**Background**

A police force wants to watch squares, station forecourts and park paths for a whole shift without tying an officer to each. It needs a self-driving patrol robot on wheels, about waist high. It carries cameras, a lidar, lamps, loudspeakers and a call screen, but no cargo.

**Goals**
- Patrol for 8 hours on one charge, at a mean draw of 135 W.
- Drive at 1.3 m/s or more, climb a 10° ramp, and cross 15 mm edges at reduced speed.
- Turn on the spot within a 1.3 m circle, and move sideways out of a corner.
- When standing, raise the cameras by at least 150 mm and look straight to either side.
- Keep the lidar's view clear all round while driving.
- Stop within 0.6 m from full speed, and stop on touching a person from any side. A bystander must be able to stop it by hand.

**Constraints**
- 60 robots a year.
- While driving, at most 1,100 mm long, 750 wide and 1,150 high; at most 90 kg.
- Outdoors in rain and road spray; electrics to IP54.
- A hand's push of 100 N on the mast, an antenna or a side panel must do no damage.
- It carries a lidar, 105 mm across and 88 high, with a central M6 thread and two holes for 4 mm pins, 88 apart; three panel antennas of 224 x 120 x 55 mm, with M5 threads; and a hand-held radio control of 176 x 132 x 36 mm.
- It charges unattended in a bay with two contact plates, 236 mm apart between centres and about 215 above the floor, which stand 40 mm proud of its wall. Each needs at least 12 N.
- The maker builds special vehicles. It has machining, sheet metal, welding, paint and assembly shops, and regional suppliers of castings, mouldings, composites, printed and formed plastics, rubber, springs, electronics and cable sets.

## Design

**What the patrol asks of the wheels**

I size at the 90 kg limit. A 10° ramp takes 90 x 9.81 x sin 10° = 153 N. With wheels of 60 mm radius, six share that at 1.5 N m each. A 15 mm edge is harder. A wheel that lifts its own share over it has a lever of √(60² − 45²) = 39.7 mm.

| Choice | Alternative | Why it loses |
|---|---|---|
| Six driven wheels | Four | 221 N a wheel x 39.7 mm = 8.8 N m, over the hub motor's 7 N m peak; six need 5.8 |
| All six steered | Skid steering | On the spot, four end wheels scrub: 4 x 147 N x 0.8 x 0.28 m = 132 N m, or 5.5 N m a wheel against 2.5 rated; it can't go sideways |
| Folding neck | Fixed tall head | It would stand in the lidar's view while driving |
| Thermoformed skin | Injection moulding | 60 sets a year don't justify steel moulds this large |

The wheels stand at x = −280, 0 and 280 on a 480 mm track. The geared hub motors turn at 240 rpm: π x 0.12 m x 4 rev/s = 1.5 m/s.

**A wheel that steers, springs and keeps its lead**

Each wheel hangs on one bent fork leg under a hollow aluminium kingpin. The kingpin turns in two 6005 bearings, 38 mm apart. A side force of 118 N at the floor loads the lower one with about 580 N, a small part of its rating. The 16 mm bore passes the hub motor's 13 mm plug, so the lead turns near the steering axis.

The carrier slides on two 12 mm rods in ball bushes, with 10 mm of droop and 15 of bump. The spring is squeezed 12 mm at 7.3 N/mm, for 88 N. The rear ones are 3 mm longer and give 110 N, because the mast stands there. Pressed-in wipers keep grit out of the bushes.

**Torque, axis by axis**

| Axis | Needed | Available |
|---|---|---|
| Wheel | 1.5 N m on the ramp, 5.8 at an edge | 2.5 rated, 7 peak |
| Steering | 0.8 x 147 N x 13.5 mm = 1.6 N m | 3 N m x 60/25 = 7.2, held to 5 |
| Shoulder | about 3.4 N m on its way up | 9 rated, held to 7.8 |
| Elbow | about 4 N m, folded | the same |
| Tilt | 2.1 kg x 9.81 x 0.16 m = 3.3 N m, and 0.4 for the bracket | the same |
| Pan | about 0.2 N m on the ramp | 0.6 N m x 100/25 = 2.4, held to 2 |

The masses behind the neck's figures are estimates. Its three actuators are alike and have brakes. Each drives the left plate of its link, and a flanged ball bearing carries the right one. Shoulder and elbow move together, so the tilt axis stays within 32 mm of a line above the shoulder. That keeps the shoulder's torque low.

**Seeing over its own head**

The lidar's window lies between 969 and 1,019 mm. The folded head ends at about 950, so it stays below. At 70° of shoulder and 110° of elbow the tilt axis rises from 712 to 889 mm, a lift of 177. The raised head then hides about 30° of the lidar's view ahead, so the robot drives only with its neck folded.

**Frame, skin and the things people grab**

The frame is welded from 25 x 25 x 2 mm aluminium tube. The skin hangs on it and carries only itself and light fittings, of which the screen and the front antennas weigh most. An aluminium tube, 20 x 2, runs through the screen hood from ear to ear and takes the antennas' overhang. With 100 N on an antenna's outer edge, 199 mm outside the hood's wall, it sees 19,900/464 = 43 MPa.

| Pieces | Material | Process, and what it asks |
|---|---|---|
| Rails, posts, cross tubes | aluminium 6063-T6 | sawn, drilled, welded; straight cuts |
| Neck links, decks, mast plates | aluminium 6061-T6 | laser cut; flat outlines, with threads added later |
| Carriers | aluminium 6061-T6 | milled from below, then from above |
| Kingpins, spindle, pillars | aluminium 6061-T6 | turned; steps along one axis |
| Forks, antenna brackets | steel S355 | laser cut and bent; one fold, inside radius at least the thickness |
| Guide rods | hardened shaft steel | turned, ground, chromed |
| Steering gears, pinions | steel C45 | turned and hobbed |
| Top shell, side panels, rear cover | ABS | thermoformed; drafted sides. The shell leaves its tool leaning 14°, for the overhanging nose |
| Head shell, ears, lamp housings, encoder covers | PA12 | printed from powder; bosses and hollows without tools |
| Pads and gaskets | foam, EPDM | laser cut from sheet |

Motors, bearings, dampers, battery, computers, sensors and lamps are bought.

**Power, charging and stopping**

The battery holds 25.6 V x 50 Ah = 1,280 Wh, and 8 hours at 135 W take 1,080. It lies low between the wheels. Two sprung prongs in the nose meet the bay's plates. At first touch the spring gives 10.5 mm x 4.3 N/mm = 45 N on a 25 mm arm, so the tip, 74 mm below the pivot, presses with 15 N.

Two contactors in series feed the drives. Any of three stop buttons, two at the rear and one on the bonnet, drops both, and the wheel brakes close. Rubber safety edges, 22 mm deep, cover front and rear. Away from the clear path ahead, speed is held to 0.2 m/s, so that the robot should stop within the edge's depth.

**Leads that cross moving joints**

Three high-flex leads climb the neck. They bend over the shoulder's axis, so its swing hardly changes their length. A nylon guide lets them slide, and a tie on each side marks their length. The lidar's lead runs outside, down the rear leg.

**Building it and getting back in**

1. Weld and coat the frame, and set its rivet nuts.
2. Build six wheel modules on the bench; bolt each on with four M8 screws.
3. Slide in the belly plate, battery and electronics tray from the rear, then lower the top plate.
4. Add the front bumper and prongs, lower the shell ahead of its place and slide it back over the prongs, and fit the rear cover, rear bumper and side panels.
5. Bolt on mast, neck and head.

With the rear cover, its bumper and the side panels off, to reach the strap's front screws and the terminals, the battery draws out backward. A wheel module comes off as a unit, but its screws are turned from inside the frame. At the rear they are within reach once the covers are off; the middle modules need the battery out first, and the front ones the belly plate too.

**Check against the brief**

- 8 hours: met by a new battery's capacity, with 200 Wh left. Below 1,080/1,280 = 84% of it the shift falls short, so the battery must be replaced by then, and its loss in frost worked out.
- Speed: met, 1.5 m/s against 1.3.
- Ramp: met, 1.5 N m against 2.5.
- 15 mm edges: to be tested. The torque suffices at the mean wheel load; the rear wheels carry more. Edges over 10 mm are taken at 1 m/s or less, to spare the ball bushes.
- Turning: met, about 1.07 m of 1.3. Sideways: met, each wheel steers 95° both ways.
- Cameras: met, 177 mm of lift against 150, and 95° of pan each way.
- Lidar's view while driving: met on the level; ahead, the folded head hides what lies more than about 7° below it, so the floor nearer than 0.994 m/tan 7° = 8 m. That stays open: the buyer has to say whether it counts as clear; if not, the mast must grow, for which the height limit leaves 113 mm.
- Stopping: to be tested. Six 4 N m brakes give 400 N, so 0.25 m from 1.5 m/s at 90 kg, or 0.41 m down the ramp, plus the sensors' delay.
- Stop on touch: met in principle at front and rear (from 0.2 m/s the brakes take 7 mm down the ramp, of the edge's 22; the delay is to be measured), missed on the flanks and at the front antennas, which stand out wider than the bumper; neither has edges. The sonars aren't safety-rated. Both flanks and both front antennas need edges like the bumpers', which stop the drives. Steered sideways, the tyres stand out to 240 + 60 = 300 mm from the middle, and the wheel bulges to 283. An edge laid on the bulges would reach 283 + 22 = 305, only 5 mm past the tyres, so what carries it further out has to be worked out, and so has where an antenna's edge lies without shading its beam. In the sonars' place, a safety-rated outdoor scanner in the nose must release any speed above 0.2 m/s; its range and its draw have to be worked out. The model below has neither these edges, nor the scanner, nor the neck's rest that the last paragraph calls for, and it can't be released without them.
- Stop by hand: met, from behind by two stop buttons and from in front, where these are out of reach, by a third on the bonnet, in series with them.
- Size: met, 992 x 670 x 1,037 mm within 1,100 x 750 x 1,150; with edges on the antennas, 670 + 2 x 22 = 714 wide.
- Mass: 70 kg is planned; the pieces may add up to 80. To be weighed.
- IP54: to be tested. It rests on sealed units and a gasketed box. The pan motor, lidar, antennas, cameras, intercom, microphone, screen, lamps, safety edges, charging socket, stop buttons and push buttons are specified without a rating; each needs one, or a sealed case. The vented skin, open below, only sheds rain.
- 100 N push: to be tested. The mast holds: at the lidar's top, 484 mm above the base, the push gives 48,400/1,961 = 25 MPa even if one leg took it all, against about 100 beside a weld. A diagonal push on a front antenna's upper edge takes a bracket of 2.5 mm sheet to about 350 MPa, against a yield of 355, so the brackets are 3 mm thick, for 350 x (2.5/3)² = 243 MPa. The printed ears and the panels are unproven.
- Bay contacts: met, 15 N at first touch against 12. The bumper reaches about 2 mm further than the prongs, but passes below the plates.
- Equipment carried: met for the lidar, on its M6 screw and two pins, and for the three antennas, on M5 screws. The radio control only rests on a foam pad, open to the front, and needs a strap, which isn't in the model yet.
- 60 a year: no piece needs an injection mould; the shop hours have to be worked out.

One more hazard: a hand that presses down on the folded head's face with about 65 N, on top of the head's weight, reaches the elbow's 20 N m limit, and the neck gives way. A padded rest on the neck base must carry the folded head, so that it can't sink onto fingers beneath it; where the rest stands, what push it must bear and how gently the neck must fold, to spare fingers caught on it, are still open.

design.py (build123d, millimetres) builds the pieces and their assembly, and ends with product, the parts list, where each made piece names the folder of its shop programs. Part 1 of 5:

FILE: design.py
"""Six-wheeled police patrol robot. Millimetres; the nose points to -x, the origin is on the floor between the middle wheels."""
import math
from collections import namedtuple
from functools import cache

from build123d import *


# ---------------------------------------------------------------- top shell
SHELL_WALL = 4.45  # the mean of what the deep draw leaves of a 10 mm sheet, which is thicker on the crown and thinner on the flanks
SHELL_PULL = 14  # it leaves its tool leaning forward, for the overhanging nose
# Rows from chin to tail: x, z of the crown, then x, z where the shoulder meets the side.
SHELL_ROWS = [(-428, 70, -392, 70), (-423, 135, -378, 140), (-411, 195, -362, 200), (-430, 285, -345, 270), (-447, 370, -322, 325), (-455, 428, -300, 362), (-442, 474, -278, 386),
              (-395, 496, -245, 400), (-310, 516, -190, 410), (-190, 532, -105, 422), (0, 540, 30, 438), (220, 543, 220, 451), (450, 541, 450, 461)]
SHELL_ACROSS = (177, 11, 218, 0.07)  # y of the shoulder's knee, its softness, y of the side, share of the crown's camber
SHELL_STATIONS = (0, 35, 68, 98, 123, 143, 158, 169, *range(177, 248, 7))
SHELL_CHIN, SHELL_TAIL = (-424, 119), (404, 440)  # x, z on the lower and the rear edge
SIDE_Y, SIDE_Z, SIDE_LEAN = 214, 450, 3.2  # the flank passes through y, z and leans in
DECK_FOOT, DECK_TOP, HOOD_TOP = 470, 596, 676
DECK_X, DECK_LEANS = (-150, 246), (12, 9, 22, 9)  # leans: front, left, rear, right
HOOD_X, HOOD_LEANS = (-232, 14), (31.5, 9, 20, 9)
DECK_HALF = 152
DECK_RADII, HOOD_RADII, DECK_BLEND = (32, 10), (15, 12), 9
SCREEN_W, SCREEN_H, SCREEN_Z = 200, 124, 602
INTERCOM_UP, INTERCOM_PORTS = 74.5, [(-18, 3), (18, 5)]  # microphone and lens above the screen: place across, diameter
NOSE_POD_W, NOSE_POD_H, NOSE_POD_Z, NOSE_POD_DEEP, NOSE_EYE_Y = 162, 41, 424, 11, 46
PRONG_Z, PRONG_SLOT = 228, (17, 44)
SKIRT_EDGE = [(-353, 80), (-342, 200), (-318, 292), (-268, 306), (-245, 358), (-215, 374), (-90, 396), (130, 421), (470, 437)]  # hidden by the side panel

# ---------------------------------------------------------------- side panels (x along the robot, y up the flank) and rear cover
PANEL_WALL, PANEL_GAP = 3, 1  # the screw bushes keep the gap, and foam closes it along the brow
PANEL_OUT = PANEL_WALL + PANEL_GAP
PANEL_FOOT = 145
PANEL_FRONT = [(-362, PANEL_FOOT), (-336, 304), (-324, 318), (-289, 318)]  # a flat rim round the front bulge, for the router
PANEL_BROW = [(-289, 318), (-278, 347), (-256, 377), (-228, 392), (-166, 406), (-93, 417), (19, 431), (134, 441), (273, 449), (402, 454)]
PANEL_REAR = [(402, 454), (397, 432), (393, 295), (390, PANEL_FOOT)]
BULGE_HALF, BULGE_TAPER, BULGE_TOP, BULGE_HIGH, BULGE_LEANS = 67, 7.4, 311, 51, (0, 22, 27, 22)
RIDGE, RIDGE_HIGH, RIDGE_LEAN = [(-209, 40), (480, 40), (480, 308), (-72, 243), (-112, 216)], 12, 62
RIDGE_CORNER, RIDGE_BLEND, BULGE_BLENDS, LOUVRE_CORNER, LOUVRE_BLEND = 30, 14, (3, 7, 5), 4, 3
LOUVRES = [(-186, 206, -166, 362), (-143, 226, -122, 370), (-99, 244, -80, 378), (167, 316, 182, 402), (211, 324, 224, 408), (250, 330, 262, 412), (294, 332, 304, 417), (337, 332, 346, 421)]  # slot: foot, head
LOUVRE_HIGH, LOUVRE_THINS, LOUVRE_SLOT, LOUVRE_LEANS = 8, 0.3, 3.5, (56, 42, 56, 65)
SONAR_D, NOSE_SONAR, BUTTON_D, BUTTON_XS = 18, (99, 282), 16, (-271, -238)
FRONT_STOP_AT = (-265, 60)  # x, y of the stop button on the bonnet
SONAR_WEDGE = (25, 3.5)  # one on each side of the overhanging nose holds a sonar level: diameter, mean thickness
NOSE_SCREW_YS, NOSE_SCREW_Z = (-71, 0, 71), 135
SIDE_SONARS, PANEL_BOLTS = [(-211, 329), (88, 329), (358, 329)], [(-78, 200), (202, 200)]
INSERT_HOLE, INSERT_KNURL, INSERT_HEAD = 4.6, 5, (7, 1)  # the screw bushes are melted in from inside, so their heads bear behind the wall
SCREW_BUSH, COVER_BUSH, LONG_BUSH = 5.5, 5, (5, 14)  # lengths under the head, through wall and gap; diameter, length
SEAL_T, SEAL_BAND = 1.5, (0.5, 16)  # foam, and its edges below the brow
PANEL_SCREWS = [(-354, 160), (-268, 345), (-228, 383), (-21, 418), (185, 436), (362, 444), (391, 441)]
BULGE_SCREW = (-333.5, 288)  # where the shell has begun to round into the nose
COVER_X, COVER_DEEP, COVER_WALL, COVER_DRAFT = 371, 86, 3, 3
COVER_SCREWS = [(381, 344), (381, 241), (381, 160)]
COVER_STAY_Z = 435  # two stays back the cover above the stop buttons
COVER_FOOT, COVER_KNEE, COVER_TUCK = 91, 245, 22  # below the knee it tucks in toward the bumper

# ---------------------------------------------------------------- head
HEAD_WALL, HEAD_FOOT, HEAD_SEAM, HEAD_END, HEAD_TAIL_TOP = 2.5, 792, 181, 222, 946  # the crown steps down at the seam
HEAD_LIP, HEAD_BOND = (12, 1.7), 0.2  # the tail cap's lip under the shell: length, thickness; its glue line
HEAD_ROWS = [(-54, 765, -22, 765), (-72, 815, -38, 812), (-90, 865, -50, 850), (-103, 905, -52, 880), (-93, 934, -36, 903), (-45, 946, 0, 917), (30, 952, 55, 924), (130, 951, 135, 927), (235, 947, 235, 928)]
HEAD_ACROSS = (53, 7, 73, 0.14)
HEAD_STATIONS = (0, 13, 25, 35, 43, *range(49, 86, 5))
HEAD_HALF, HEAD_CREASE, HEAD_CHEEK = 73, (45, 882, 6), 6  # crease: x, z, rise; the cheek leans in below it
HEAD_JAW = (-4, 4, 20)  # ahead of the ear it leans less: x, lean, angle of the facet between the two
HEAD_BELLY = [(104, HEAD_FOOT), (148, 820), (HEAD_END + 10, 843)]
HEAD_EYES = [(-34, 893, 20, 36), (34, 893, 14, 32), (-28, 845, 18, 38), (30, 862, 8, 20)]  # y, z, window, rim
THERMAL_CORNER = 0.3  # the third is square, with corners of this share of its side
HEAD_EAR, HEAD_EAR_D = (29, 870), (31, 46)
COLLAR_X, COLLAR_HALF, COLLAR_FOOT = (-48, 66), 53, 768
HEAD_BOSSES, TAIL_BOSS_X = [(x, y) for x in (-24, 96) for y in (-55, 55)], 200

# ---------------------------------------------------------------- lamps, antennas, mast, bumpers
LAMP_AT, LAMP_TOE, LAMP_SIZE, LAMP_DEEP, LAMP_FOOT = (-402, 222, 414), 28, (38, 62), 48, (193, 422)  # foot: y, z of its screw
STRIP_AT, STRIP_RISE, STRIP_SIZE, STRIP_PITCH = (207, -160), 7, (126, 19, 6), 21
ANTENNA_SIZE, ANTENNA_AT = (55, 120, 224), (-165, 275, 523)  # the middle of its back's lower edge
ANTENNA_PAIR, ANTENNA_ROW = [(-20, 92), (20, 92)], [(0, 100), (0, 136)]
EAR_X, EAR_Z, EAR_OUT = (-137, -62), (556, 586), 240
EAR_SCREW_XS, EAR_SCREW_Z, EAR_TOP_SCREWS, BRACKET_T = (-128, -72), 571, [(-120, 200), (-98, 226)], 3
EAR_TUBE, EAR_TUBE_X, EAR_TUBE_PLAY, EAR_LEAD_X = (20, 2, 440), sum(EAR_X) / 2, 0.25, -118  # it runs through the hood from ear to ear: diameter, wall, length
MAST_FOOT, MAST_TOP, MAST_PLATE_T, MAST_TUBE, MAST_WALL = 553, 943, 8, 30, 2
FRONT_LEG, REAR_LEG = ((256, 95), (320, 52)), ((421, 0), (407, 0))  # x, y of foot and top
BRACE_Z, BRACE_W, GUSSET, GUSSET_T = 760, 14, (22, 40), 6
LIDAR_X, LIDAR_D, LIDAR_BANDS, LIDAR_PINS = 355, 105, (20, 50, 18), 88
REMOTE_SIZE, REMOTE_X, REMOTE_PAD = (176, 132, 36), 312, 10
BUMPER_X, BUMPER_HALF, BUMPER_WING, BUMPER_SWEEP, BUMPER_BEND = -452, 152, 135, 37, 60  # the inner bar's middle line
BUMPER_BAR, BUMPER_EDGE, APRON_T, BUMPER_MIRROR = (8, 25), (22, 26), 3, 18  # the rear one is the same, turned over about x = 18
PRONG_Y, PRONG_D, PRONG_SLEEVE, PRONG_KNEE, PRONG_DROOP, PRONG_TIP, PRONG_BEND = 118, 12, 15, -448, 24, 22, 40
PRONG_BARE = 9  # its domed tip stands out of the sleeve, and is the foremost point all through the stroke
# The prongs are the charging contacts. Each hangs on a sprung, insulating lever, and goes 30 mm back and down its slot under 15 to 25 N
PRONG_PIVOT, PRONG_SWING, PRONG_PIN = (-386, 292), 20, (8, 30)  # x, z; degrees; ISO 7379 shoulder: diameter, length
LEVER_SECTION, LEVER_TAIL, LEVER_PLAY, PRONG_NUT = (16, 20), 20, 0.3, (18, 6)  # nut: flats, height
LEVER_EYE, LEVER_SPACER = 26, (12.2, 15)  # the nuts tighten on a brass spacer in its eye: bore, outside
PRONG_SPRING, PRONG_SPRING_LONG, PRONG_SPRING_ARM, LEVER_WELL = (14, 1.6, 8), (48, 37.5), 25, 6  # outside, wire, coils; free, fitted
CLEVIS_WALL, CLEVIS_FOOT, CLEVIS_SCREW_Y = 6, 41, 24  # its foot lies so far under the pivot

# ---------------------------------------------------------------- frame
TUBE, TUBE_WALL, TUBE_R = 25, 2, 3
RAIL_Y, LOW_Z, MID_Z, HIGH_Z = 112.5, 100.5, 312.5, 467.5
LOW_RAIL_X, HIGH_RAIL_X = (-401, 437), (-332.5, 365)
RAIL_PLUG, RAIL_PLUG_RIBS = (4, 13, 1.6), (4, 2.8, 0.9, 1.2)  # head, depth in the tube, wall; ribs: count, pitch, thickness, height
EDGE_BREAK = 0.3  # the chamfer round the long plates that a hand meets
LOW_CROSS_XS, MID_CROSS_XS, HIGH_CROSS_XS, CROSS_NUT_Y = (-320, -160, 200, 320), (-240, 40, 240), (-320, -40, 160, 320), 80
APRON_BOLT_XS, NUT_HOLE, NUT_HEAD, PRONG_BAR, PRONG_BAR_Z = (-380, -352), 9, 1.5, (300, 8), 280
STAY_BAR, STAY_D = (25, 5), 16
SHEET_T, TOP_PLATE_T, TOP_PLATE_X = 4, 6, (-60, 365)
NECK_PILLARS, MAST_PILLARS = [(x, y) for x in (-14, 97) for y in (-52, 52)], [(x, y) for x in (282, 350) for y in (-45, 45)]
PILLAR_D, PILLAR_NECK, PILLAR_PAD, ROD_TAP = 24, 16, 3, 15
CLEAR = {3: 3.4, 4: 4.5, 5: 5.5, 6: 6.6, 8: 9}
PITCH = {3: 0.5, 4: 0.7, 5: 0.8, 6: 1, 8: 1.25, 12: 1.75}

# ---------------------------------------------------------------- wheel module (y inboard from the kingpin)
AXLE_XS, TRACK, WHEEL_D, TYRE_W, HUB_D, HUB_Y = (-280, 0, 280), 480, 120, 54, 84, (-34, 29)
STEER_POSE = (-52, 58, -58, 0, 0, 0)  # left front to rear, then right
FORK_T, FORK_R, FORK_TOP, FORK_IN, FORK_W, AXLE_D, AXLE_FLATS = 5, 6, 131, 40, 52, 12, 10
KINGPIN_D, KINGPIN_BORE, KINGPIN_FLANGE, KINGPIN_PCD, KINGPIN_TOP = 25, 16, (46, 11), 36, 243  # the bore passes the hub motor's plug
KINGPIN_NECK, V_RING = (22, 10), (21.4, 30, 6)  # the seat above its thread: diameter, length; the seal stretched onto it: bore, outside, height
KINGPIN_THREAD, KINGPIN_NUT, KINGPIN_KEY = (1.5, 12), (38, 7), (5, 16, 3, 2.3)  # pitch, length; KM5; DIN 6885: width, length, depth in shaft and hub
KING_TIGHT, IDLER_TIGHT, SHAFT_TIGHT, SLIP = 0.03, 0.02, 0.01, 0.04  # outer rings in their aluminium seats; k5 under inner rings; off a shaft that slides in
KING_BEARING = (25, 47, 12, 32)  # 6005: bore, outside, width, inner ring
CARRIER_Z, CARRIER_STEPS, CARRIER_NOSE = (143, 193, 213, 242), (59, 70), 28  # underside, nose, seat of the motor plate, top
Gear = namedtuple("Gear", "teeth bore hub foot")  # hub above and foot below the teeth: diameter, length
GEAR_MODULE, GEAR_FACE, GEAR_LASH, STEER_GEAR_Z = 1, 8, 0.08, 195
STEER_GEAR, PINION, PAN_PINION, PAN_TEETH = Gear(60, KINGPIN_D, (34, 15), (33, 2)), Gear(25, 8, (18, 9), (12 - SLIP, 9)), Gear(25, 6, (14, 7), None), 100
Motor = namedtuple("Motor", "d long pilot pcd tap shaft rise")  # long: gears, can, encoder; shaft: diameter, at the flat, length; rise: from the teeth's underside to its face
STEER_MOTOR, PAN_MOTOR = Motor(36, (39.5, 57, 14), 22, 28, 7, (8, 7, 20), 22), Motor(28, (33, 38, 14), 16, 22, 5, (6, 5.5, 16), 20)
MOTOR_PLATE_T, MOTOR_PLATE_SCREWS, READER_SIZE, READER_TURN = 4, [(-26, 64), (26, 64)], (9, 24, 7), -40
ENCODER_COVER_R, ENCODER_COVER_HIGH, ENCODER_COVER_EAR = 24, 18, (28.5, 9, 3)  # ear: radius of its screw, width, thickness
STEER_RING, PAN_RING, PAN_RING_HUB = (25, 40, 7), (22, 36, 7), (30, 6)  # bore, outside, height
STOP_ANGLE, STOP_PIN, STOP_HEAD, STEER_STOP_R, PAN_STOP_R = 95, 5, 7, 23.5, 38  # a pin in the gear meets a screw's head under the motor's plate
GUARD_WALL, GUARD_FLOOR, GUARD_PLAY, GUARD_SCREWS = 1.5, 1.2, 1, [(-27, 52), (27, 52)]
ROD_D, ROD_X, ROD_Y, BUSH = 12, 32, 85, (14, 9, 20, 1)  # the pinion's bush: outside, length, flange, its thickness
GUIDE_BUSH, GUIDE_WALL, GUIDE_SPACER, GUIDE_PLAY = (22, 32), 3, (18, 21), 0.5  # ISO 10285 ball bush: outside, length; spacer: bore, outside; end play of the stack
WIPER_CASE, WIPER_LIP = 3, 1.2  # a steel-cased wiper closes each end of a bore: its width
CHANNEL, CHANNEL_WALL, CHANNEL_Z, CHANNEL_WINDOW, MODULE_BOLTS = (100, 160, 50), 10, 195, (50, 30), 80  # two windows: diameter, from the middle
CAP_SIZE, CAP_SCREWS = (84, 38, 4), [(-18, ROD_Y - 12), (18, ROD_Y + 12)]
DROOP, BUMP, STOP_RING = 10, 15, (26, 32)  # the stops lie round the spring's axis: bore, outside
SPRING_D, SPRING_WIRE, SPRING_COILS, SPRING_Z, SPRING_WELL = 24, 2.8, 9, 190, 25  # 7.3 N/mm
SPRING_FREE, REAR_SPRING_FREE = 97, 100  # the rear wheels carry the mast
DAMPER_BODY, DAMPER_ROD, DAMPER_STUD = (15, 58), 5, 9

# ---------------------------------------------------------------- neck (x, z of its pivots) and pan drive
SHOULDER, ELBOW, TILT, PAN_X = (19, 654), (150, 654), (45, 712), 15
LINK_T, LINK_R, LINK_GAP, LOWER_IN = 5, 29, 1, 37
NECK_BASE_X, NECK_BASE_HALF, NECK_BASE_Z = (-25, 109), 64, (604, 612)
WEB, WEB_PITCH = (40, 8), 24
LOWER_WEBS, UPPER_WEBS = [(84, 630, 0), (84, 678, 0)], [(98, 728, -5), (142, 701, -48)]  # x, z, slope
ACTUATOR_D, ACTUATOR_LONG, ACTUATOR_PILOT, ACTUATOR_PCD, OUTPUT_D, OUTPUT_PCD = 57, 62, 37, 48, 35, 28  # the leads pass in the 12 mm behind it
OUTPUT_PILOT, OUTPUT_PIN, ACTUATOR_SOCKETS = (6, 4), (3, 2), (17, 50)  # diameter, length; its two bus sockets, from its face
PIN_PLAY = 0.2  # the pilot centres a link and four screws drive it; the pins clock it and take an overload
IDLER_BEARING, IDLER_FLANGE, STUB_FLANGE, LEAD_IN = (15, 24, 5, 18), (26, 1.1), (36, 3), 0.4  # F6802
LOOM_DS, LOOM_ANGLES, LOOM_BEND = (7, 5), (-41, 9), 28  # the bus lead and the two head leads; where these lie on it; its bend radius
LOOM_CORNER, LOOM_PLAY, LOOM_SHIFT_XS = (10, 670), 0.5, (43, 53)  # x, z of its bend, which passes over the shoulder's axis; room to the idler; where it moves over to the link
LOOM_WINDOW, LOOM_RISE = (6, 1), (491, 509)  # off the middle of the top plate's window; z where it moves over to the pillar
SERVICE_LOOPS = [(542, 578), (576, 562)]  # z of their two corners under the deck: the stiffer bus lead's, the head leads'
PILLAR_TIE_Z, LINK_TIE_X, LINK_TIE_HOLES = 522, 58, (15.5, 5)  # the ties on each side of the shoulder; holes: pitch, diameter
TIE_STRAP, TIE_HEAD = (3.6, 1.2), (6.4, 4.6, 6.2)  # cable tie 3.6 x 140
LOOM_GUIDE, LOOM_GUIDE_FLANGE = (19.4, 0.2), (25, 1.5)  # bore, play for its glue; diameter, thickness
BRACKET_FRONT, BRACKET_TOP = (-12, -4), (753, 763)
PAN_BEARING, PAN_BEARING_Z, PAN_HUB_D, PAN_HUB_PCD = (40, 52, 7, 44.2), 777, 70, 61
PAN_PLAY, PAN_RETAINER_T = 0.01, 2  # the thin rings slide on, and are clamped by their faces
SPINDLE_FOOT, SPINDLE_BORE, SPINDLE_PCD, PAN_GEAR_Z, PAN_GEAR_BORE = 50, 22, 32, 807.5, 18
CHASSIS_T, CHASSIS_BEND, CHASSIS_FRONT, CHASSIS_REAR, CHASSIS_TOP = 4, 5, -44, 108, 915  # the tilt axis gives before the sheet yields

# ---------------------------------------------------------------- electrics
BATTERY_SIZE, BATTERY_X, BATTERY_SHEET, STRAP_W, STRAP_SCREW_Y = (300, 180, 168), 20, 2, 60, 18
DRIVE_SIZE, DRIVE_Y, RELAY_SIZE = (56, 50, 32), 60, (42, 20, 30)
BOARD_SIZE, BOARD_X, BOARD_HOLES, BOARD_LIFT = (100, 68), 32, (90, 58), 8
BOARD_PLUGS = {"supply": (-40, 0), "left lamps": (-30, -27), "left sonars": (-12, -27), "buttons": (10, -27), "left fan": (30, -27), "right lamps": (-30, 27), "right sonars": (-12, 27), "CAN": (10, 27), "right fan": (30, 27),
               "first clear": (41, -10), "second clear": (41, 8)}
BOX_WALL, BOX_RIM, BOX_DEEP, BOX_GROMMET, BOX_GASKET = 2, 5, 32, (12, 3.5), (3, 2)  # grommet: hole, lead; gasket: cut, squeezed
SPLASH_X, SPLASH_SIDE, SPLASH_T = (-331, -171), 110, 1
SATELLITE_X, SATELLITE_SIZE = -330, (44, 14)
STOP_AT, FAN_AT, SOCKET_AT, KEY_AT, REAR_SONAR = (110, 400), (55, 315), (0, 400), (0, 455), (114, 282)  # y, z on the rear cover
FAN_SIZE, FAN_PITCH, FAN_SLOT_W, FAN_SLOTS = (80, 25), 71.5, 7, [(-24, 36), (-12, 58), (0, 64), (12, 58), (24, 36)]
FAN_HOLE, FAN_FLANGE = 4.3, 4
FAN_LOUVRE, FAN_LOUVRE_WALL, FAN_LOUVRE_GAP = (68, 62, 10), 2, 10  # its slats fall outward at 45 degrees
# the prongs' ring terminals
LUG_HOLE = 13  # hole in the ring
LUG_B = 19.2  # ring's outer diameter
LUG_T = 1  # ring thickness
LUG_F = 16  # from the stud's axis to the sleeve
LUG_H = 13.5  # sleeve length
LUG_BARREL = 5.6  # barrel's outer diameter; its bore is BARREL - 2 T
LUG_BARRELL = 6.2  # barrel length
LUG_SLEEVE = 6.7  # sleeve diameter before crimping


# ================================================================ helpers
def sin(a):
    return math.sin(math.radians(a))


def cos(a):
    return math.cos(math.radians(a))


def tan(a):
    return math.tan(math.radians(a))


def ring_of(pcd, count=4, start=45):
    return [(pcd / 2 * cos(start + 360 * k / count), pcd / 2 * sin(start + 360 * k / count)) for k in range(count)]


def blend(rows, u):
    """The cubic B-spline of the rows, from u = 0 to 1."""
    padded = [[2 * a - b for a, b in zip(*rows[:2])], *rows, [2 * b - a for a, b in zip(*rows[-2:])]]
    k = min(max(int(u * (len(rows) - 1)), 0), len(rows) - 2)
    t = u * (len(rows) - 1) - k
    weights = ((1 - t) ** 3, 3 * t**3 - 6 * t**2 + 4, -3 * t**3 + 3 * t**2 + 3 * t + 1, t**3)
    return [sum(w * v for w, v in zip(weights, column)) / 6 for column in zip(*padded[k:k + 4])]


def skin(rows, across, u, y):
    """A point of a cambered crown that rolls over a knee into the shoulder."""
    knee, soft, side, camber = across
    roll = lambda v: math.hypot(v - knee, soft) + math.hypot(v + knee, soft) - 2 * math.hypot(knee, soft)
    share = camber * (y / side) ** 2 + (1 - camber) * roll(y) / roll(side)
    x0, z0, x1, z1 = blend(rows, u)
    return Vector(x0 + (x1 - x0) * share, y, z0 + (z1 - z0) * share)


def skin_normal(rows, across, u, y):
    along = skin(rows, across, u + 0.0001, y) - skin(rows, across, u - 0.0001, y)
    return along.cross(skin(rows, across, u, y + 0.01) - skin(rows, across, u, y - 0.01)).normalized()


def hull(rows, across, stations, wall=0):
    """The solid under that skin, a wall's thickness inside it, lofted from side to side."""
    def section(y):
        points = []
        for k in range(3 * len(rows) + 1):
            u, v = k / (3 * len(rows)), y
            for _ in range(12 if wall else 0):
                v = y + wall * skin_normal(rows, across, u, v).Y
            p = skin(rows, across, u, v) - skin_normal(rows, across, u, v) * wall
            points.append(Vector(p.X, y, p.Z))
        corner = Vector(rows[-1][0] + 10 + wall, y, rows[0][1] - 20 - wall)
        return Wire([Edge.make_spline(points, parameters=list(range(len(points)))), Edge.make_line(points[-1], corner), Edge.make_line(corner, points[0])])
    return Solid.make_loft([section(y) for y in sorted({s * y for y in stations for s in (-1, 1)})])


def on_skin(rows, across, y, x=None, z=None):
    """The plane that touches the skin at y and x (on top) or y and z (on the face); its z points out, its x along y."""
    lo, hi = (0.4, 1) if z is None else (0, 0.6)
    for _ in range(40):
        p = skin(rows, across, (lo + hi) / 2, y)
        lo, hi = ((lo + hi) / 2, hi) if (p.X < x if z is None else p.Z < z) else (lo, (lo + hi) / 2)
    normal = skin_normal(rows, across, lo, y)
    return Plane(p, x_dir=Vector(0, 1, 0) - normal * normal.Y, z_dir=normal)


def inset(corners, amounts):
    """An anticlockwise polygon with each edge moved in by its own amount."""
    lines = []
    for a, b, amount in zip(corners, corners[1:] + corners[:1], amounts):
        n = Vector(a[1] - b[1], b[0] - a[0]).normalized()
        lines.append((n.X, n.Y, n.X * a[0] + n.Y * a[1] + amount))
    return [((c * e - b * f) / (a * e - b * d), (a * f - c * d) / (a * e - b * d)) for (a, b, c), (d, e, f) in zip(lines[-1:] + lines[:-1], lines)]


def mound(corners, leans, foot, top, radii, wall=0):
    """A drafted block on a polygon at z = 0, each side with its own lean, a wall's thickness inside. radii: uprights, rim."""
    low, high = ([(x, y, z) for x, y in inset(corners, [z * tan(a) + wall / cos(a) for a in leans])] for z in (foot, top - wall))
    faces = [low[::-1], high, *([low[k - 1], low[k], high[k], high[k - 1]] for k in range(len(corners)))]
    with BuildPart() as block:
        add(Solid(Shell([Face(Wire.make_polygon(points)) for points in faces])))
        if radii[0]:
            fillet([e for e in block.edges() if e.bounding_box().size.Z > 1], radii[0] - wall)
        if radii[1]:
            fillet(block.faces().sort_by(Axis.Z)[-1].edges(), radii[1] - wall)
    return block.part


def beyond(plane):
    """All that lies on the +z side of a plane."""
    return Solid.make_box(3000, 3000, 1500, Plane(plane.from_local_coords((-1500, -1500, 0)), x_dir=plane.x_dir, z_dir=plane.z_dir))


def facing(point, direction, across=None):
    """A place at the point, its z along the direction."""
    return Plane(point, x_dir=across, z_dir=direction).location


def outline(corners):
    """A polygon; a corner (x, y, r) is rounded."""
    with BuildSketch() as sketch:
        Polygon(*[c[:2] for c in corners], align=None)
        for x, y, r in (c for c in corners if len(c) > 2):
            fillet(sketch.vertices().sort_by_distance((x, y, 0))[0], r)
    return sketch.sketch


def wrap(circles):
    """The outline stretched anticlockwise round circles (x, y, r); r = 0 is a corner, r < 0 a hollow."""
    runs = []
    for (x0, y0, r0), (x1, y1, r1) in zip(circles, circles[1:] + circles[:1]):
        way = math.atan2(y1 - y0, x1 - x0) - math.asin((r1 - r0) / math.hypot(x1 - x0, y1 - y0))
        out = Vector(math.sin(way), -math.cos(way))
        runs.append((Vector(x0, y0) + out * r0, Vector(x1, y1) + out * r1))
    with BuildSketch() as sketch:
        with BuildLine():
            for (a, b), (c, _) in zip(runs, runs[1:] + runs[:1]):
                Line(a, b)
                if (c - b).length > 0.001:
                    TangentArc(b, c, tangent=b - a)
        make_face()
    return sketch.sketch


def oblong(x0, x1, y0, y1, r):
    return outline([(x0, y0, r), (x1, y0, r), (x1, y1, r), (x0, y1, r)])


Bore = namedtuple("Bore", "at along d kind deep")  # kind: cut, drill, ream, seat (reamed, with a lead-in), tap, or sink (countersunk for a screw of size d)


def bores(points, d, kind="cut", top=0, deep=None):
    """Holes that go down from the face at z = top."""
    return [Bore((x, y, top), (0, 0, -1), d, kind, deep) for x, y in points]


def bore(holes):
    """Cuts the holes into the part being built. Blind ones end in the drill's point, and tapped ones are drilled deeper than the thread."""
    cutters = []
    for h in holes:
        r, deep = (CLEAR[h.d] if h.kind == "sink" else h.d) / 2, h.deep or 40
        side = [(1.12 * h.d + 1, -1), (r, 1.12 * h.d - r)] if h.kind == "sink" else [(r + LEAD_IN + 1, -1), (r, LEAD_IN)] if h.kind == "seat" else [(r, -1)]
        core = (h.d - PITCH[h.d]) / 2 if h.kind == "tap" else r
        foot = [(core, deep), (core, deep + 3 * PITCH[h.d])] if h.kind == "tap" else []
        profile = [(0, -1), *side, (r, deep), *foot, (0, (foot[-1][1] if foot else deep) + 0.6 * core)]
        cutter = Solid.revolve(Face(Wire.make_polygon([(x, 0, z) for x, z in profile])), 360, Axis.Z)
        cutters.append(cutter.moved(facing(h.at, h.along)))
    if cutters:
        add(cutters, mode=Mode.SUBTRACT)


Plate = namedtuple("Plate", "shape thick holes windows edge_break", defaults=((), (), 0))


def plate(shape, thick, holes=(), windows=(), edge_break=0):
    with BuildPart() as part:
        extrude(shape, amount=thick, dir=(0, 0, 1))
        for window in windows:
            extrude(window, amount=thick, dir=(0, 0, 1), mode=Mode.SUBTRACT)
        if edge_break:
            chamfer(part.faces().filter_by(Plane.XY).edges(), edge_break)
        bore([h._replace(at=(*h.at[:2], thick)) if h.kind == "cut" else h for h in holes])
    return part.part


def turned(*profile):
    """Revolves (diameter, z) corners about z."""
    with BuildPart() as part:
        with BuildSketch(Plane.XZ):
            Polygon(*[(d / 2, z) for d, z in profile], align=None)
        revolve(axis=Axis.Z)
    return part.part


def sleeve(inside, outside, z0, z1):
    return turned((inside, z0), (outside, z0), (outside, z1), (inside, z1))


def disc(d, z0, z1):
    return turned((0, z0), (d, z0), (d, z1), (0, z1))


def allowance(angle, thick, radius):
    return math.radians(abs(angle)) * (radius + (0.38 if radius <= thick else 0.43) * thick)


Sheet = namedtuple("Sheet", "flat thick radius bends")  # bends: (x where it starts in the flat, angle), across y


def folded(sheet):
    """Bends the flat."""
    place, rest = Location(), sheet.flat
    with BuildPart() as part:
        for x, angle in sheet.bends:
            run = allowance(angle, sheet.thick, sheet.radius)
            leg = rest.split(Plane.YZ.offset(x), Keep.BOTTOM)
            rest = rest.split(Plane.YZ.offset(x + run), Keep.TOP)
            axis = Axis((x, 0, sheet.thick + sheet.radius), (0, -1, 0)) if angle > 0 else Axis((x, 0, -sheet.radius), (0, 1, 0))
            add([place * leg, *(place * Solid.revolve(end, abs(angle), axis) for end in leg.faces().filter_by(Plane.YZ).group_by(Axis.X)[-1])])
            place = place * Pos(axis.position) * Rot(0, -angle, 0) * Pos(-axis.position - Vector(run, 0, 0))
        add(place * rest)
    return part.part


# ================================================================ skin
def flank(side, out=0):
    """The plane of the left (-1) or right (1) flank: y up the flank, z outward."""
    origin = Vector(0, side * (SIDE_Y + SIDE_Z * tan(SIDE_LEAN)), 0)
    return Plane(origin, x_dir=(-side, 0, 0), z_dir=(0, side * cos(SIDE_LEAN), sin(SIDE_LEAN))).offset(out)


def on_flank(side, x, up, out=0):
    return flank(side, out).location * Pos(-side * x, up)


def on_shell(y, x=None, z=None):
    return on_skin(SHELL_ROWS, SHELL_ACROSS, y, x, z)


def deck_side(side, x, z):
    return Plane((x, side * (DECK_HALF - (z - DECK_FOOT) * tan(DECK_LEANS[1])), z), x_dir=(1, 0, 0), z_dir=(0, side * cos(DECK_LEANS[1]), sin(DECK_LEANS[1])))


def into(place, d, deep, kind="drill"):
    """A hole down the z of a plane or place."""
    plane = Plane(place) if isinstance(place, Location) else place
    return Bore(tuple(plane.origin), tuple(-plane.z_dir), d, kind, deep)


def strip_plane(side):
    plane = on_shell(side * STRIP_AT[0], x=STRIP_AT[1])
    along = Vector(cos(STRIP_RISE), 0, sin(STRIP_RISE))
    return Plane(plane.origin, x_dir=along - plane.z_dir * along.dot(plane.z_dir), z_dir=plane.z_dir)


def lamp_plane(side):
    return Plane((LAMP_AT[0], side * LAMP_AT[1], LAMP_AT[2]), x_dir=(-sin(LAMP_TOE) * side, -cos(LAMP_TOE), 0), z_dir=(-cos(LAMP_TOE), side * sin(LAMP_TOE), 0))


SIDES = (-1, 1)
PULL, TRIM = Vector(-sin(SHELL_PULL), 0, cos(SHELL_PULL)), Vector(-cos(SHELL_PULL), 0, -sin(SHELL_PULL))  # the windows are cut along these
SCREEN = Plane((HOOD_X[0] + (SCREEN_Z - DECK_FOOT) * tan(HOOD_LEANS[0]), 0, SCREEN_Z), x_dir=(0, -1, 0), z_dir=(-cos(HOOD_LEANS[0]), 0, sin(HOOD_LEANS[0])))
NOSE = Plane((on_shell(0, z=NOSE_POD_Z).origin.X, 0, NOSE_POD_Z), x_dir=(0, -1, 0), z_dir=(-1, 0, 0))
SONAR_SKINS = [on_shell(side * NOSE_SONAR[0], z=NOSE_SONAR[1]) for side in SIDES]
SONAR_SLANT = SONAR_SKINS[0].z_dir.get_angle(NOSE.z_dir)
NOSE_SONARS = [Plane(p.origin, x_dir=(0, p.z_dir.Y, p.z_dir.Z), z_dir=NOSE.z_dir).offset(SONAR_WEDGE[1]) for p in SONAR_SKINS]  # level, on their outer wedges
NOSE_SONAR_GRIP = SHELL_WALL / cos(SONAR_SLANT) + 2 * SONAR_WEDGE[1] + 0.05
NOSE_SCREWS = [on_shell(y, z=NOSE_SCREW_Z) for y in NOSE_SCREW_YS]
BUTTONS = [on_shell(0, x=x) for x in BUTTON_XS]
FRONT_STOP = on_shell(FRONT_STOP_AT[1], x=FRONT_STOP_AT[0])
LAMP_FEET = {side: on_shell(side * LAMP_FOOT[0], z=LAMP_FOOT[1]) for side in SIDES}
LAMP_LEADS = {side: on_shell(side * (LAMP_FOOT[0] + 1), z=LAMP_FOOT[1] - 16) for side in SIDES}
STRIP_PEGS = {side: [strip_plane(side).location * Pos(k * 2 * STRIP_PITCH, 0) for k in SIDES] for side in SIDES}
NECK_CABLE, CABLE_HOLE = (15, 29), 22
MAST_CABLE = (345, 86)


@cache
def shell_hull(wall=0):
    return hull(SHELL_ROWS, SHELL_ACROSS, SHELL_STATIONS, wall)


@cache
def shell_body(wall=0):
    """Nose, bonnet, shoulders, raised deck and screen hood as one solid."""
    with BuildPart() as body:
        add(shell_hull(wall))
        add([beyond(flank(side, -wall)) for side in SIDES], mode=Mode.SUBTRACT)
        for (x0, x1), (front, left, rear, right), top, radii in ((DECK_X, DECK_LEANS, DECK_TOP, DECK_RADII), (HOOD_X, HOOD_LEANS, HOOD_TOP, HOOD_RADII)):
            corners = [(x0, -DECK_HALF), (x1, -DECK_HALF), (x1, DECK_HALF), (x0, DECK_HALF)]
            with Locations((0, 0, DECK_FOOT)):
                add(mound(corners, (left, rear, right, front), 0, top - DECK_FOOT, radii, wall))
        fillet(body.faces().sort_by(SortBy.AREA).filter_by(GeomType.BSPLINE)[-1].inner_wires()[0].edges(), DECK_BLEND + wall)
    return body.part


def shell_holes():
    thick = SHELL_WALL + 3
    holes = [into(p, SONAR_D, NOSE_SONAR_GRIP) for p in NOSE_SONARS] + [into(p, BUTTON_D, thick) for p in BUTTONS] + [into(FRONT_STOP, 22.25, thick)] + [into(p, CLEAR[4], thick) for p in NOSE_SCREWS]
    holes += [into(SCREEN.location * Pos(x, INTERCOM_UP), d, thick) for x, d in INTERCOM_PORTS]
    holes += bores(NECK_PILLARS, PILLAR_NECK + 2, "drill", DECK_TOP, thick) + bores([NECK_CABLE], CABLE_HOLE + 3, "drill", DECK_TOP, thick)
    holes += [Bore(tuple(on_shell(y, x=x).origin), (0, 0, -1), d, "drill", thick) for points, d in ((MAST_PILLARS, PILLAR_NECK + 2), ([MAST_CABLE], CABLE_HOLE + 3)) for x, y in points]
    for side in SIDES:
        holes += [into(on_flank(side, *p), INSERT_HOLE, thick) for p in PANEL_SCREWS] + [into(on_flank(side, *BULGE_SCREW), LONG_BUSH[0] + 0.1, LONG_BUSH[1] + 3)]
        holes += [into(deck_side(side, x, EAR_SCREW_Z), CLEAR[4], thick) for x in EAR_SCREW_XS] + [into(deck_side(side, EAR_LEAD_X, EAR_SCREW_Z), 8, thick)]
        holes += [Bore(tuple(deck_side(side, EAR_TUBE_X, EAR_SCREW_Z).origin + (0, 2 * side, 0)), (0, -side, 0), EAR_TUBE[0] + EAR_TUBE_PLAY, "drill", thick + 2)]
        holes += [into(p, 8, thick) for p in STRIP_PEGS[side]] + [into(LAMP_FEET[side], CLEAR[4], thick), into(LAMP_LEADS[side], 6, thick)]
    return holes


def trim_plane(point, way=TRIM):
    return Plane(point, x_dir=(0, -1, 0), z_dir=way)


def shell_windows():
    """Each window's plane, outline and depth: screen, nose camera and the slots of both prongs."""
    with BuildSketch() as screen:
        RectangleRounded(SCREEN_W, SCREEN_H * PULL.dot(SCREEN.z_dir), 5)
    with BuildSketch() as camera:
        RectangleRounded(NOSE_POD_W, NOSE_POD_H, 14)
    with BuildSketch() as slot:
        SlotOverall(PRONG_SLOT[1], PRONG_SLOT[0], rotation=90)
    slots = [(trim_plane(on_shell(side * PRONG_Y, z=PRONG_Z + PRONG_D / 2 + 3 - PRONG_SLOT[1] / 2).origin), slot.sketch, 14) for side in SIDES]
    return [(trim_plane(SCREEN.origin, PULL), screen.sketch, 54), (trim_plane(NOSE.origin), camera.sketch, 18), *slots]


def make_top_shell():
    with BuildPart() as shell:
        add(shell_body())
        with BuildSketch(Plane.XZ):  # the sheet bridges the corner behind the hood
            with Locations((HOOD_X[1] - (DECK_TOP - DECK_FOOT) * tan(HOOD_LEANS[2]), DECK_TOP)):
                Polygon((-1.5, -1), (1.2, 0), (-0.5, 1.2), align=None)
        extrude(amount=DECK_HALF - 35, both=True)
        add(beyond(Plane((SHELL_CHIN[0], 0, SHELL_CHIN[1]), z_dir=(sin(SHELL_PULL), 0, -cos(SHELL_PULL)))), mode=Mode.SUBTRACT)
        add(beyond(Plane((SHELL_TAIL[0], 0, SHELL_TAIL[1]), z_dir=(cos(SHELL_PULL), 0, sin(SHELL_PULL)))), mode=Mode.SUBTRACT)
        add(shell_body(SHELL_WALL), mode=Mode.SUBTRACT)
        for side in SIDES:  # the flanks are open behind the side panels
            with BuildSketch(flank(side)):
                Polygon(*[(-side * x, up) for x, up in [*SKIRT_EDGE, (SKIRT_EDGE[-1][0], SKIRT_EDGE[0][1])][::-side]], align=None)
                fillet([vertices().sort_by_distance((-side * x, up, 0))[0] for x, up in SKIRT_EDGE[2:6:2]], 6)
            extrude(amount=40, dir=flank(-side).z_dir, both=True, mode=Mode.SUBTRACT)
        for plane, window, deep in shell_windows():
            with BuildSketch(plane):
                add(window)
            extrude(amount=deep, both=True, mode=Mode.SUBTRACT)
        bore(shell_holes())
    return shell.part


def louvre_foot(x0, y0, x1, y1):
    """The outline of a louvre whose slot runs from x0, y0 to x1, y1."""
    along = Vector(x1 - x0, y1 - y0).normalized()
    out = Vector(along.Y, -along.X) * (LOUVRE_SLOT / 2 + 0.5)
    a, b = Vector(x0, y0) - along * 2, Vector(x1, y1) + along * 2
    crest = [(p.X, p.Y) for p in (a - out, a + out, b + out, b - out)]
    return inset(crest, [-LOUVRE_HIGH * tan(lean) for lean in LOUVRE_LEANS])


@cache
def panel_body(wall=0):
    """The left side panel as a solid, its outer face at z = 0: ridge, three wheel bulges and louvres."""
    drop = 45
    foot, top = BULGE_HALF + drop * tan(BULGE_TAPER), BULGE_HALF - (BULGE_TOP - PANEL_FOOT) * tan(BULGE_TAPER)
    bulge = mound([(-foot, PANEL_FOOT - drop), (foot, PANEL_FOOT - drop), (top, BULGE_TOP), (-top, BULGE_TOP)], BULGE_LEANS, -6, BULGE_HIGH - PANEL_WALL, (6, 6), wall)
    with BuildPart() as body:
        with Locations((50, 250, -wall)):
            Box(960, 480, 20, align=(Align.CENTER, Align.CENTER, Align.MAX))
        add(mound(RIDGE, [RIDGE_LEAN] * len(RIDGE), -6, RIDGE_HIGH, (RIDGE_CORNER, RIDGE_BLEND), wall))
        fillet(body.edges(Select.NEW), RIDGE_BLEND + wall)
        for x, r in zip(AXLE_XS, BULGE_BLENDS):
            add(Pos(x, 0) * bulge)
            fillet(body.edges(Select.NEW), r + wall)
        for slot in LOUVRES:
            add(mound(louvre_foot(*slot), LOUVRE_LEANS, -PANEL_WALL - 0.5, LOUVRE_HIGH - (0 if wall else LOUVRE_THINS), (LOUVRE_CORNER, 0), wall))
            fillet(body.edges(Select.NEW), LOUVRE_BLEND + wall)
    return body.part


def panel_outline():
    with BuildSketch() as sketch:
        with BuildLine():
            Polyline(*PANEL_REAR, *PANEL_FRONT)
            Spline(*PANEL_BROW)
        make_face()
        fillet(sketch.vertices().sort_by_distance((*PANEL_BROW[0], 0))[0], 7)
    return sketch.sketch


def panel_face(x, up):
    """How far the panel's outer face stands out there: the ridge or the plain flank."""
    return RIDGE_HIGH if up < RIDGE[3][1] + 10 and x > RIDGE[4][0] else 0


def panel_holes():
    sizes = ((SIDE_SONARS, SONAR_D), (PANEL_BOLTS, CLEAR[6]), ([*PANEL_SCREWS, BULGE_SCREW, *COVER_SCREWS], CLEAR[3]))
    return [Bore((x, y, panel_face(x, y)), (0, 0, -1), d, "drill", PANEL_WALL + 3) for points, d in sizes for x, y in points]


def make_left_panel():
    with BuildPart() as panel:
        extrude(panel_outline(), amount=BULGE_HIGH + 5, both=True)
        add(panel_body(), mode=Mode.INTERSECT)
        add(panel_body(PANEL_WALL), mode=Mode.SUBTRACT)
        with BuildSketch():
            for x0, y0, x1, y1 in LOUVRES:
                SlotCenterPoint(((x0 + x1) / 2, (y0 + y1) / 2), (x1, y1), LOUVRE_SLOT)
        extrude(amount=LOUVRE_HIGH + 1, mode=Mode.SUBTRACT)
        bore(panel_holes())
    return panel.part


def make_right_panel():
    with BuildPart() as panel:
        add(mirror(make_left_panel(), Plane.YZ, mode=Mode.PRIVATE))
    return panel.part


def brow_seal():
    brow = Edge.make_spline([Vector(*point) for point in PANEL_BROW])
    upper, lower = ([brow @ (k / 50) + (brow % (k / 50)).cross(Vector(0, 0, down)) for k in range(1, 49)] for down in SEAL_BAND)
    with BuildSketch() as band:
        with BuildLine():
            Spline(*upper)
            Spline(*lower)
            Line(upper[0], lower[0])
            Line(upper[-1], lower[-1])
        make_face()
    return Plate(band.sketch, SEAL_T, bores(PANEL_SCREWS[1:-1], INSERT_KNURL + 1))


def make_brow_seal():
    return plate(*brow_seal())


COVER = Plane.YZ.offset(COVER_X)

def cover_rim():
    """Half of the rear cover's rim (y, z), just inside the side panel, the top shell and the heads of its screw bushes."""
    wide = lambda z, out: (SIDE_Y + (SIDE_Z - z) * tan(SIDE_LEAN) + out - 0.2, z)
    behind = -SHELL_WALL - INSERT_HEAD[1] - 0.3
    return [(135, 118), (160, COVER_FOOT), (225, COVER_FOOT), wide(COVER_FOOT + 20, RIDGE_HIGH), wide(268, RIDGE_HIGH), wide(293, -0.3), wide(375, 0), wide(428, behind), wide(461, behind), (178, 518), (150, 532)]


@cache
def cover_body(wall):
    half = cover_rim()
    corners = half + [(-y, z) for y, z in half[::-1]]
    bevel = [(290, 20), (268, 470), (182, 585), (-182, 585), (-268, 470), (-290, 20)]  # where the rim's chamfer would meet z = 0
    with BuildPart() as body:
        add(mound(corners, [COVER_DRAFT] * len(corners), -10 - wall, COVER_DEEP, (0, 0), wall))
        add(mound(bevel, (42, 45, 45, 45, 42, 0), -20, COVER_DEEP + 5, (0, 0), wall), mode=Mode.INTERSECT)
        add(beyond(Plane((0, COVER_KNEE, COVER_DEEP), z_dir=(0, -sin(COVER_TUCK), cos(COVER_TUCK))).offset(-wall)), mode=Mode.SUBTRACT)
    return body.part


STOPS, FANS, REAR_SONARS = ([(side * y, z) for side in SIDES] for y, z in (STOP_AT, FAN_AT, REAR_SONAR))
FAN_SCREWS = [(y + u * FAN_PITCH / 2, z + v * FAN_PITCH / 2) for y, z in FANS for u in SIDES for v in SIDES]
COVER_STAYS = [(side * RAIL_Y, COVER_STAY_Z) for side in SIDES]


def cover_holes():
    holes = [h for points, d in ((STOPS + [KEY_AT], 22.25), (FAN_SCREWS, CLEAR[4]), (COVER_STAYS, CLEAR[6]), ([SOCKET_AT], 20), (REAR_SONARS, SONAR_D)) for h in bores(points, d, "drill", COVER_DEEP, COVER_WALL + 3)]
    return holes + [into(COVER.location.inverse() * on_flank(side, x, up, panel_face(x, up)), INSERT_HOLE, COVER_WALL + 4) for side in SIDES for x, up in COVER_SCREWS]


def make_rear_cover():
    with BuildPart() as cover:
        add(cover_body(COVER_WALL).solid().offset_3d([], COVER_WALL, kind=Kind.ARC))
        split(bisect_by=Plane.XY)
        add(cover_body(COVER_WALL), mode=Mode.SUBTRACT)
        with BuildSketch(Plane.XY.offset(COVER_DEEP)):  # fan outlets
            for up, long in FAN_SLOTS:
                with Locations([(side * FAN_AT[0], FAN_AT[1] + up) for side in SIDES]):
                    SlotOverall(long, FAN_SLOT_W)
        extrude(amount=-COVER_WALL, mode=Mode.SUBTRACT)
        bore(cover_holes())
    return cover.part


def make_fan_louvre():
    """Lies outside a fan's slots, under its screws; each slat hoods one slot against the rain."""
    (wide, _, deep), half = FAN_LOUVRE, FAN_LOUVRE_GAP / 2
    with BuildPart() as louvre:
        add([block((FAN_SIZE[0], FAN_SIZE[0], FAN_LOUVRE_WALL), 4), block(FAN_LOUVRE, 1)])
        with BuildSketch(Plane.YZ):
            with Locations([(up, 0) for up, _ in FAN_SLOTS]):
                Polygon((-half, 0), (half, 0), (half - deep, deep), (-half - deep, deep), align=None)
        extrude(amount=wide / 2 - FAN_LOUVRE_WALL, both=True, mode=Mode.SUBTRACT)
        bore(bores(ring_of(FAN_PITCH * math.sqrt(2)), CLEAR[4], "drill", FAN_LOUVRE_WALL))
    return louvre.part


def make_sonar_wedge():
    """A washer whose upper face slants like the nose."""
    d, mean = SONAR_WEDGE
    with BuildPart() as wedge:
        add(sleeve(SONAR_D + 0.4, d, 0, 2 * mean))
        split(bisect_by=Plane((0, 0, mean), z_dir=(sin(SONAR_SLANT), 0, cos(SONAR_SLANT))), keep=Keep.BOTTOM)
    return wedge.part


def make_nose_pod():
    with BuildPart() as pod:
        with BuildSketch(trim_plane(NOSE.origin)):
            RectangleRounded(NOSE_POD_W - 0.4, NOSE_POD_H - 0.4, 13.8)
        extrude(amount=30, both=True)
        split(bisect_by=NOSE.offset(-NOSE_POD_DEEP - 6))
        add(shell_hull(), mode=Mode.INTERSECT)
        for deep, less in ((-2, 2.6), (NOSE_POD_DEEP, 16)):
            with BuildSketch(NOSE.offset(-deep)):
                RectangleRounded(NOSE_POD_W - less, NOSE_POD_H - less, 14 - less / 2)
        loft(mode=Mode.SUBTRACT)
        with Locations(NOSE):
            with Locations([(side * NOSE_EYE_Y, 0) for side in SIDES]):
                Hole(5)
    return pod.part


def lamp_housing(side):
    with BuildPart() as housing:
        with BuildSketch(lamp_plane(side).offset(-6)):
            RectangleRounded(*LAMP_SIZE, 4)
        extrude(amount=6 - LAMP_DEEP)
        add(shell_hull(), mode=Mode.SUBTRACT)
        with BuildSketch(lamp_plane(side)):
            RectangleRounded(LAMP_SIZE[0] - 12, LAMP_SIZE[1] - 10, 3)
        extrude(amount=-14, mode=Mode.SUBTRACT)
        with BuildSketch(lamp_plane(side)):  # room for the lamp's lead
            with Locations((0, -13 * lamp_plane(side).y_dir.Z)):
                RectangleRounded(LAMP_SIZE[0] - 12, 22, 3)
        extrude(amount=-34, mode=Mode.SUBTRACT)
        for plane, d, deep in ((LAMP_FEET[side], 3.3, 13), (LAMP_LEADS[side], 6, 14)):
            bore([Bore(tuple(plane.origin), tuple(plane.z_dir), d, "drill", deep)])
    return housing.part


def make_left_lamp_housing():
    return lamp_housing(-1)


def make_right_lamp_housing():
    return lamp_housing(1)


def ear(side):
    with BuildPart() as block:
        with BuildSketch(Plane.XY.offset(EAR_Z[0])):
            with Locations((sum(EAR_X) / 2, side * (EAR_OUT - 60))):
                RectangleRounded(EAR_X[1] - EAR_X[0], 120, 10)
        extrude(amount=EAR_Z[1] - EAR_Z[0])
        fillet(block.faces().filter_by(Plane.XY).edges(), 3)
        split(bisect_by=deck_side(side, 0, EAR_SCREW_Z))
        with BuildSketch(Plane.XY.offset(EAR_Z[0])):  # open below, for the antenna's lead
            with Locations((sum(EAR_X) / 2, side * (EAR_OUT - 46))):
                RectangleRounded(EAR_X[1] - EAR_X[0] - 7, 85, 6)
        extrude(amount=EAR_Z[1] - EAR_Z[0] - 9, mode=Mode.SUBTRACT)
        with Locations(facing((EAR_TUBE_X, 0, EAR_SCREW_Z), (0, side, 0))):  # a socket for the tube
            add(disc(EAR_TUBE[0] + 6, EAR_OUT - 90, EAR_OUT - 3))
            add(disc(EAR_TUBE[0] + EAR_TUBE_PLAY, 0, EAR_TUBE[2] / 2 + 1), mode=Mode.SUBTRACT)
        for x, d in ((EAR_SCREW_XS[0], 3.3), (EAR_SCREW_XS[1], 3.3), (EAR_LEAD_X, 8)):
            plane = deck_side(side, x, EAR_SCREW_Z)
            bore([Bore(tuple(plane.origin), tuple(plane.z_dir), d, "drill", 17)])
        bore(bores([(x, side * y) for x, y in EAR_TOP_SCREWS], 3.3, "drill", EAR_Z[1], 12))
    return block.part


def make_left_ear():
    return ear(-1)


def make_right_ear():
    return ear(1)


def make_ear_tube():
    """Takes the antennas' overhang, so that the hood's walls are loaded only in their plane."""
    d, wall, long = EAR_TUBE
    return sleeve(d - 2 * wall, d, -long / 2, long / 2)


# ================================================================ head
@cache
def head_body(wall=0):
    x, z, rise = HEAD_CREASE
    with BuildPart() as body:
        add(hull(HEAD_ROWS, HEAD_ACROSS, HEAD_STATIONS, wall))
        for side in SIDES:
            add(beyond(Plane((0, side * (HEAD_HALF - wall), 0), z_dir=(0, side, 0))), mode=Mode.SUBTRACT)
            leaning = lambda lean: Plane((x, side * HEAD_HALF, z), z_dir=(sin(lean) * sin(rise), side * cos(lean), -sin(lean) * cos(rise))).offset(-wall)
            facet = Plane((HEAD_JAW[0], side * HEAD_HALF, z), z_dir=(sin(HEAD_JAW[2]), side * cos(HEAD_JAW[2]), 0)).offset(-wall)
            add(beyond(leaning(HEAD_JAW[1])), mode=Mode.SUBTRACT)
            add(beyond(leaning(HEAD_CHEEK)).split(facet, Keep.TOP), mode=Mode.SUBTRACT)
    return body.part


def above_belly(up, end):
    """The room above the head's underside, from the face to x = end."""
    with BuildPart() as room:
        with BuildSketch(Plane.XZ):
            Polygon((-150, HEAD_FOOT + up), *[(x, z + up) for x, z in HEAD_BELLY], (HEAD_BELLY[-1][0], 1000), (-150, 1000), align=None)
        extrude(amount=100, both=True)
        split(bisect_by=Plane.YZ.offset(end), keep=Keep.BOTTOM)
    return room.part


def eye_plane(y, z):
    """The floor of the recess round a window in the face."""
    return Plane(on_skin(HEAD_ROWS, HEAD_ACROSS, y, z=z).origin + Vector(7, 0, 0), x_dir=(0, 1, 0), z_dir=(-1, 0, 0))


def ear_plane(side):
    return Plane((HEAD_EAR[0], side * (HEAD_HALF - 6), HEAD_EAR[1]), x_dir=(1, 0, 0), z_dir=(0, side, 0))


def dish(corner, *profile):
    """A round body from (diameter, z) steps, or, with a corner, a square one."""
    if not corner:
        return turned((0, profile[0][1]), *profile, (0, profile[-1][1]))
    with BuildPart() as body:
        for low, high in zip(profile, profile[1:]):
            if high[1] > low[1]:
                loft([Pos(0, 0, z) * oblong(-d / 2, d / 2, -d / 2, d / 2, corner * d) for d, z in (low, high)], ruled=True)
    return body.part


TAIL_SLOPE = math.degrees(math.atan2(HEAD_BELLY[2][1] - HEAD_BELLY[1][1], HEAD_BELLY[2][0] - HEAD_BELLY[1][0]))
# Each head screw's seat on the underside, z inward, and what it passes before its boss.
HEAD_SEATS = [(Pos(x, y, HEAD_FOOT), HEAD_WALL + CHASSIS_T) for x, y in HEAD_BOSSES]
HEAD_SEATS += [(Pos(TAIL_BOSS_X, y, HEAD_BELLY[1][1] + (TAIL_BOSS_X - HEAD_BELLY[1][0]) * tan(TAIL_SLOPE)) * Rot(0, -TAIL_SLOPE, 0), HEAD_WALL * cos(TAIL_SLOPE)) for _, y in HEAD_BOSSES[:2]]


def head_bosses(seats):
    """The bosses for these screws, each run out to the wall, and their pilot holes."""
    planes = [Plane(seat).offset(under) for seat, under in seats]
    with BuildPart() as bosses:
        for plane in planes:
            with BuildSketch(plane):
                SlotCenterPoint((0, 0.15 * plane.origin.Y), (0, 0), 9)
            extrude(amount=14)
    return bosses.part, [Bore(tuple(plane.origin), tuple(plane.z_dir), 2.8, "drill", 15) for plane in planes]


def make_head_shell():
    dishes = [(eye_plane(y, z), window, rim, THERMAL_CORNER * (k == 2)) for k, (y, z, window, rim) in enumerate(HEAD_EYES)] + [(ear_plane(side), *HEAD_EAR_D, 0) for side in SIDES]
    bosses, pilots = head_bosses(HEAD_SEATS[:len(HEAD_BOSSES)])
    with BuildPart() as room:
        add(head_body(HEAD_WALL))
        for plane, window, rim, corner in dishes:
            add(plane * dish(corner, (window + 8, -2), (rim + 7, 7), (rim + 7, 16)), mode=Mode.SUBTRACT)
        add(bosses, mode=Mode.SUBTRACT)
    with BuildPart() as shell:
        add(head_body())
        add(above_belly(HEAD_WALL, HEAD_SEAM), mode=Mode.INTERSECT)
        add(room.part, mode=Mode.SUBTRACT)
        for plane, window, rim, corner in dishes:
            add(plane * dish(corner, (window, -3), (window, 0), (window + 3, 0), (rim, 7), (rim + 2, 20)), mode=Mode.SUBTRACT)
        bore(pilots)
    return shell.part


def tail_body(wall, start, end):
    """A length of the head above its underside, a wall's thickness inside the lowered crown."""
    with BuildPart() as body:
        add(head_body(wall))
        add(above_belly(min(wall, HEAD_WALL), end), mode=Mode.INTERSECT)
        add([beyond(Plane.XY.offset(HEAD_TAIL_TOP - min(wall, HEAD_WALL))), beyond(Plane((start, 0, 0), z_dir=(-1, 0, 0)))], mode=Mode.SUBTRACT)
    return body.part


def make_head_tail():
    """The cap of the tail. Its lip is bonded under the shell and the joint filled, so that the two are one hood, open only below."""
    (lap, thick), (bosses, pilots) = HEAD_LIP, head_bosses(HEAD_SEATS[len(HEAD_BOSSES):])
    with BuildPart() as lip:
        add(head_body(HEAD_WALL + HEAD_BOND))
        add(tail_body(0, HEAD_SEAM - lap, HEAD_SEAM + 1), mode=Mode.INTERSECT)
    with BuildPart() as room:
        add(tail_body(HEAD_WALL, HEAD_SEAM + lap / 2, HEAD_END - HEAD_WALL))
        add(bosses, mode=Mode.SUBTRACT)
    with BuildPart() as tail:
        add([tail_body(0, HEAD_SEAM, HEAD_END), lip.part])
        add(above_belly(HEAD_WALL, HEAD_END + 1), mode=Mode.INTERSECT)
        add(tail_body(HEAD_WALL + HEAD_BOND + thick, HEAD_SEAM - 2 * lap, HEAD_SEAM + lap / 2 + 1), mode=Mode.SUBTRACT)
        add(room.part, mode=Mode.SUBTRACT)
        bore(pilots)
    return tail.part


def make_head_floor():
    """The head's underside; the holes under the pan motor's posts drain it."""
    with BuildPart() as floor:
        add(tail_body(0, HEAD_ROWS[3][0], HEAD_END))
        add(above_belly(HEAD_WALL, HEAD_END + 1), mode=Mode.SUBTRACT)
        for x, y in unit_screws(HEAD_UNITS):
            add(Pos(x, y) * disc(10, HEAD_FOOT, HEAD_UNIT_Z) & above_belly(1, HEAD_END))
        bore(bores([(PAN_X, 0)], PAN_HUB_D + 1, "drill", HEAD_FOOT + HEAD_WALL) + [into(seat * Pos(0, 0, HEAD_WALL), 3.9, 2 * HEAD_WALL) for seat, _ in HEAD_SEATS])
        bore(bores(PAN_POSTS, 11, "drill", HEAD_FOOT + HEAD_WALL) + bores(unit_screws(HEAD_UNITS), 3.3, "drill", HEAD_UNIT_Z, 12))
    return floor.part


def make_collar():
    with BuildPart() as collar:
        for inside, mode in ((0, Mode.ADD), (HEAD_WALL, Mode.SUBTRACT)):
            x0, x1, y = COLLAR_X[0] + inside, COLLAR_X[1] - inside, COLLAR_HALF - inside
            with BuildSketch(Plane.XY.offset(COLLAR_FOOT + inside)):
                add(outline([(x0, -y, 38 - inside), (x1, -y, 8 - inside), (x1, y, 8 - inside), (x0, y, 38 - inside)]))
            extrude(amount=HEAD_FOOT - COLLAR_FOOT - inside, mode=mode)
        bore(bores([(PAN_X, 0)], SPINDLE_FOOT + 3, "drill", COLLAR_FOOT + HEAD_WALL))
    return collar.part


PAN_MOTOR_X = PAN_X + GEAR_MODULE * (PAN_TEETH + PAN_PINION.teeth) / 2
PAN_POSTS = [(PAN_MOTOR_X + 17, side * 26) for side in SIDES]
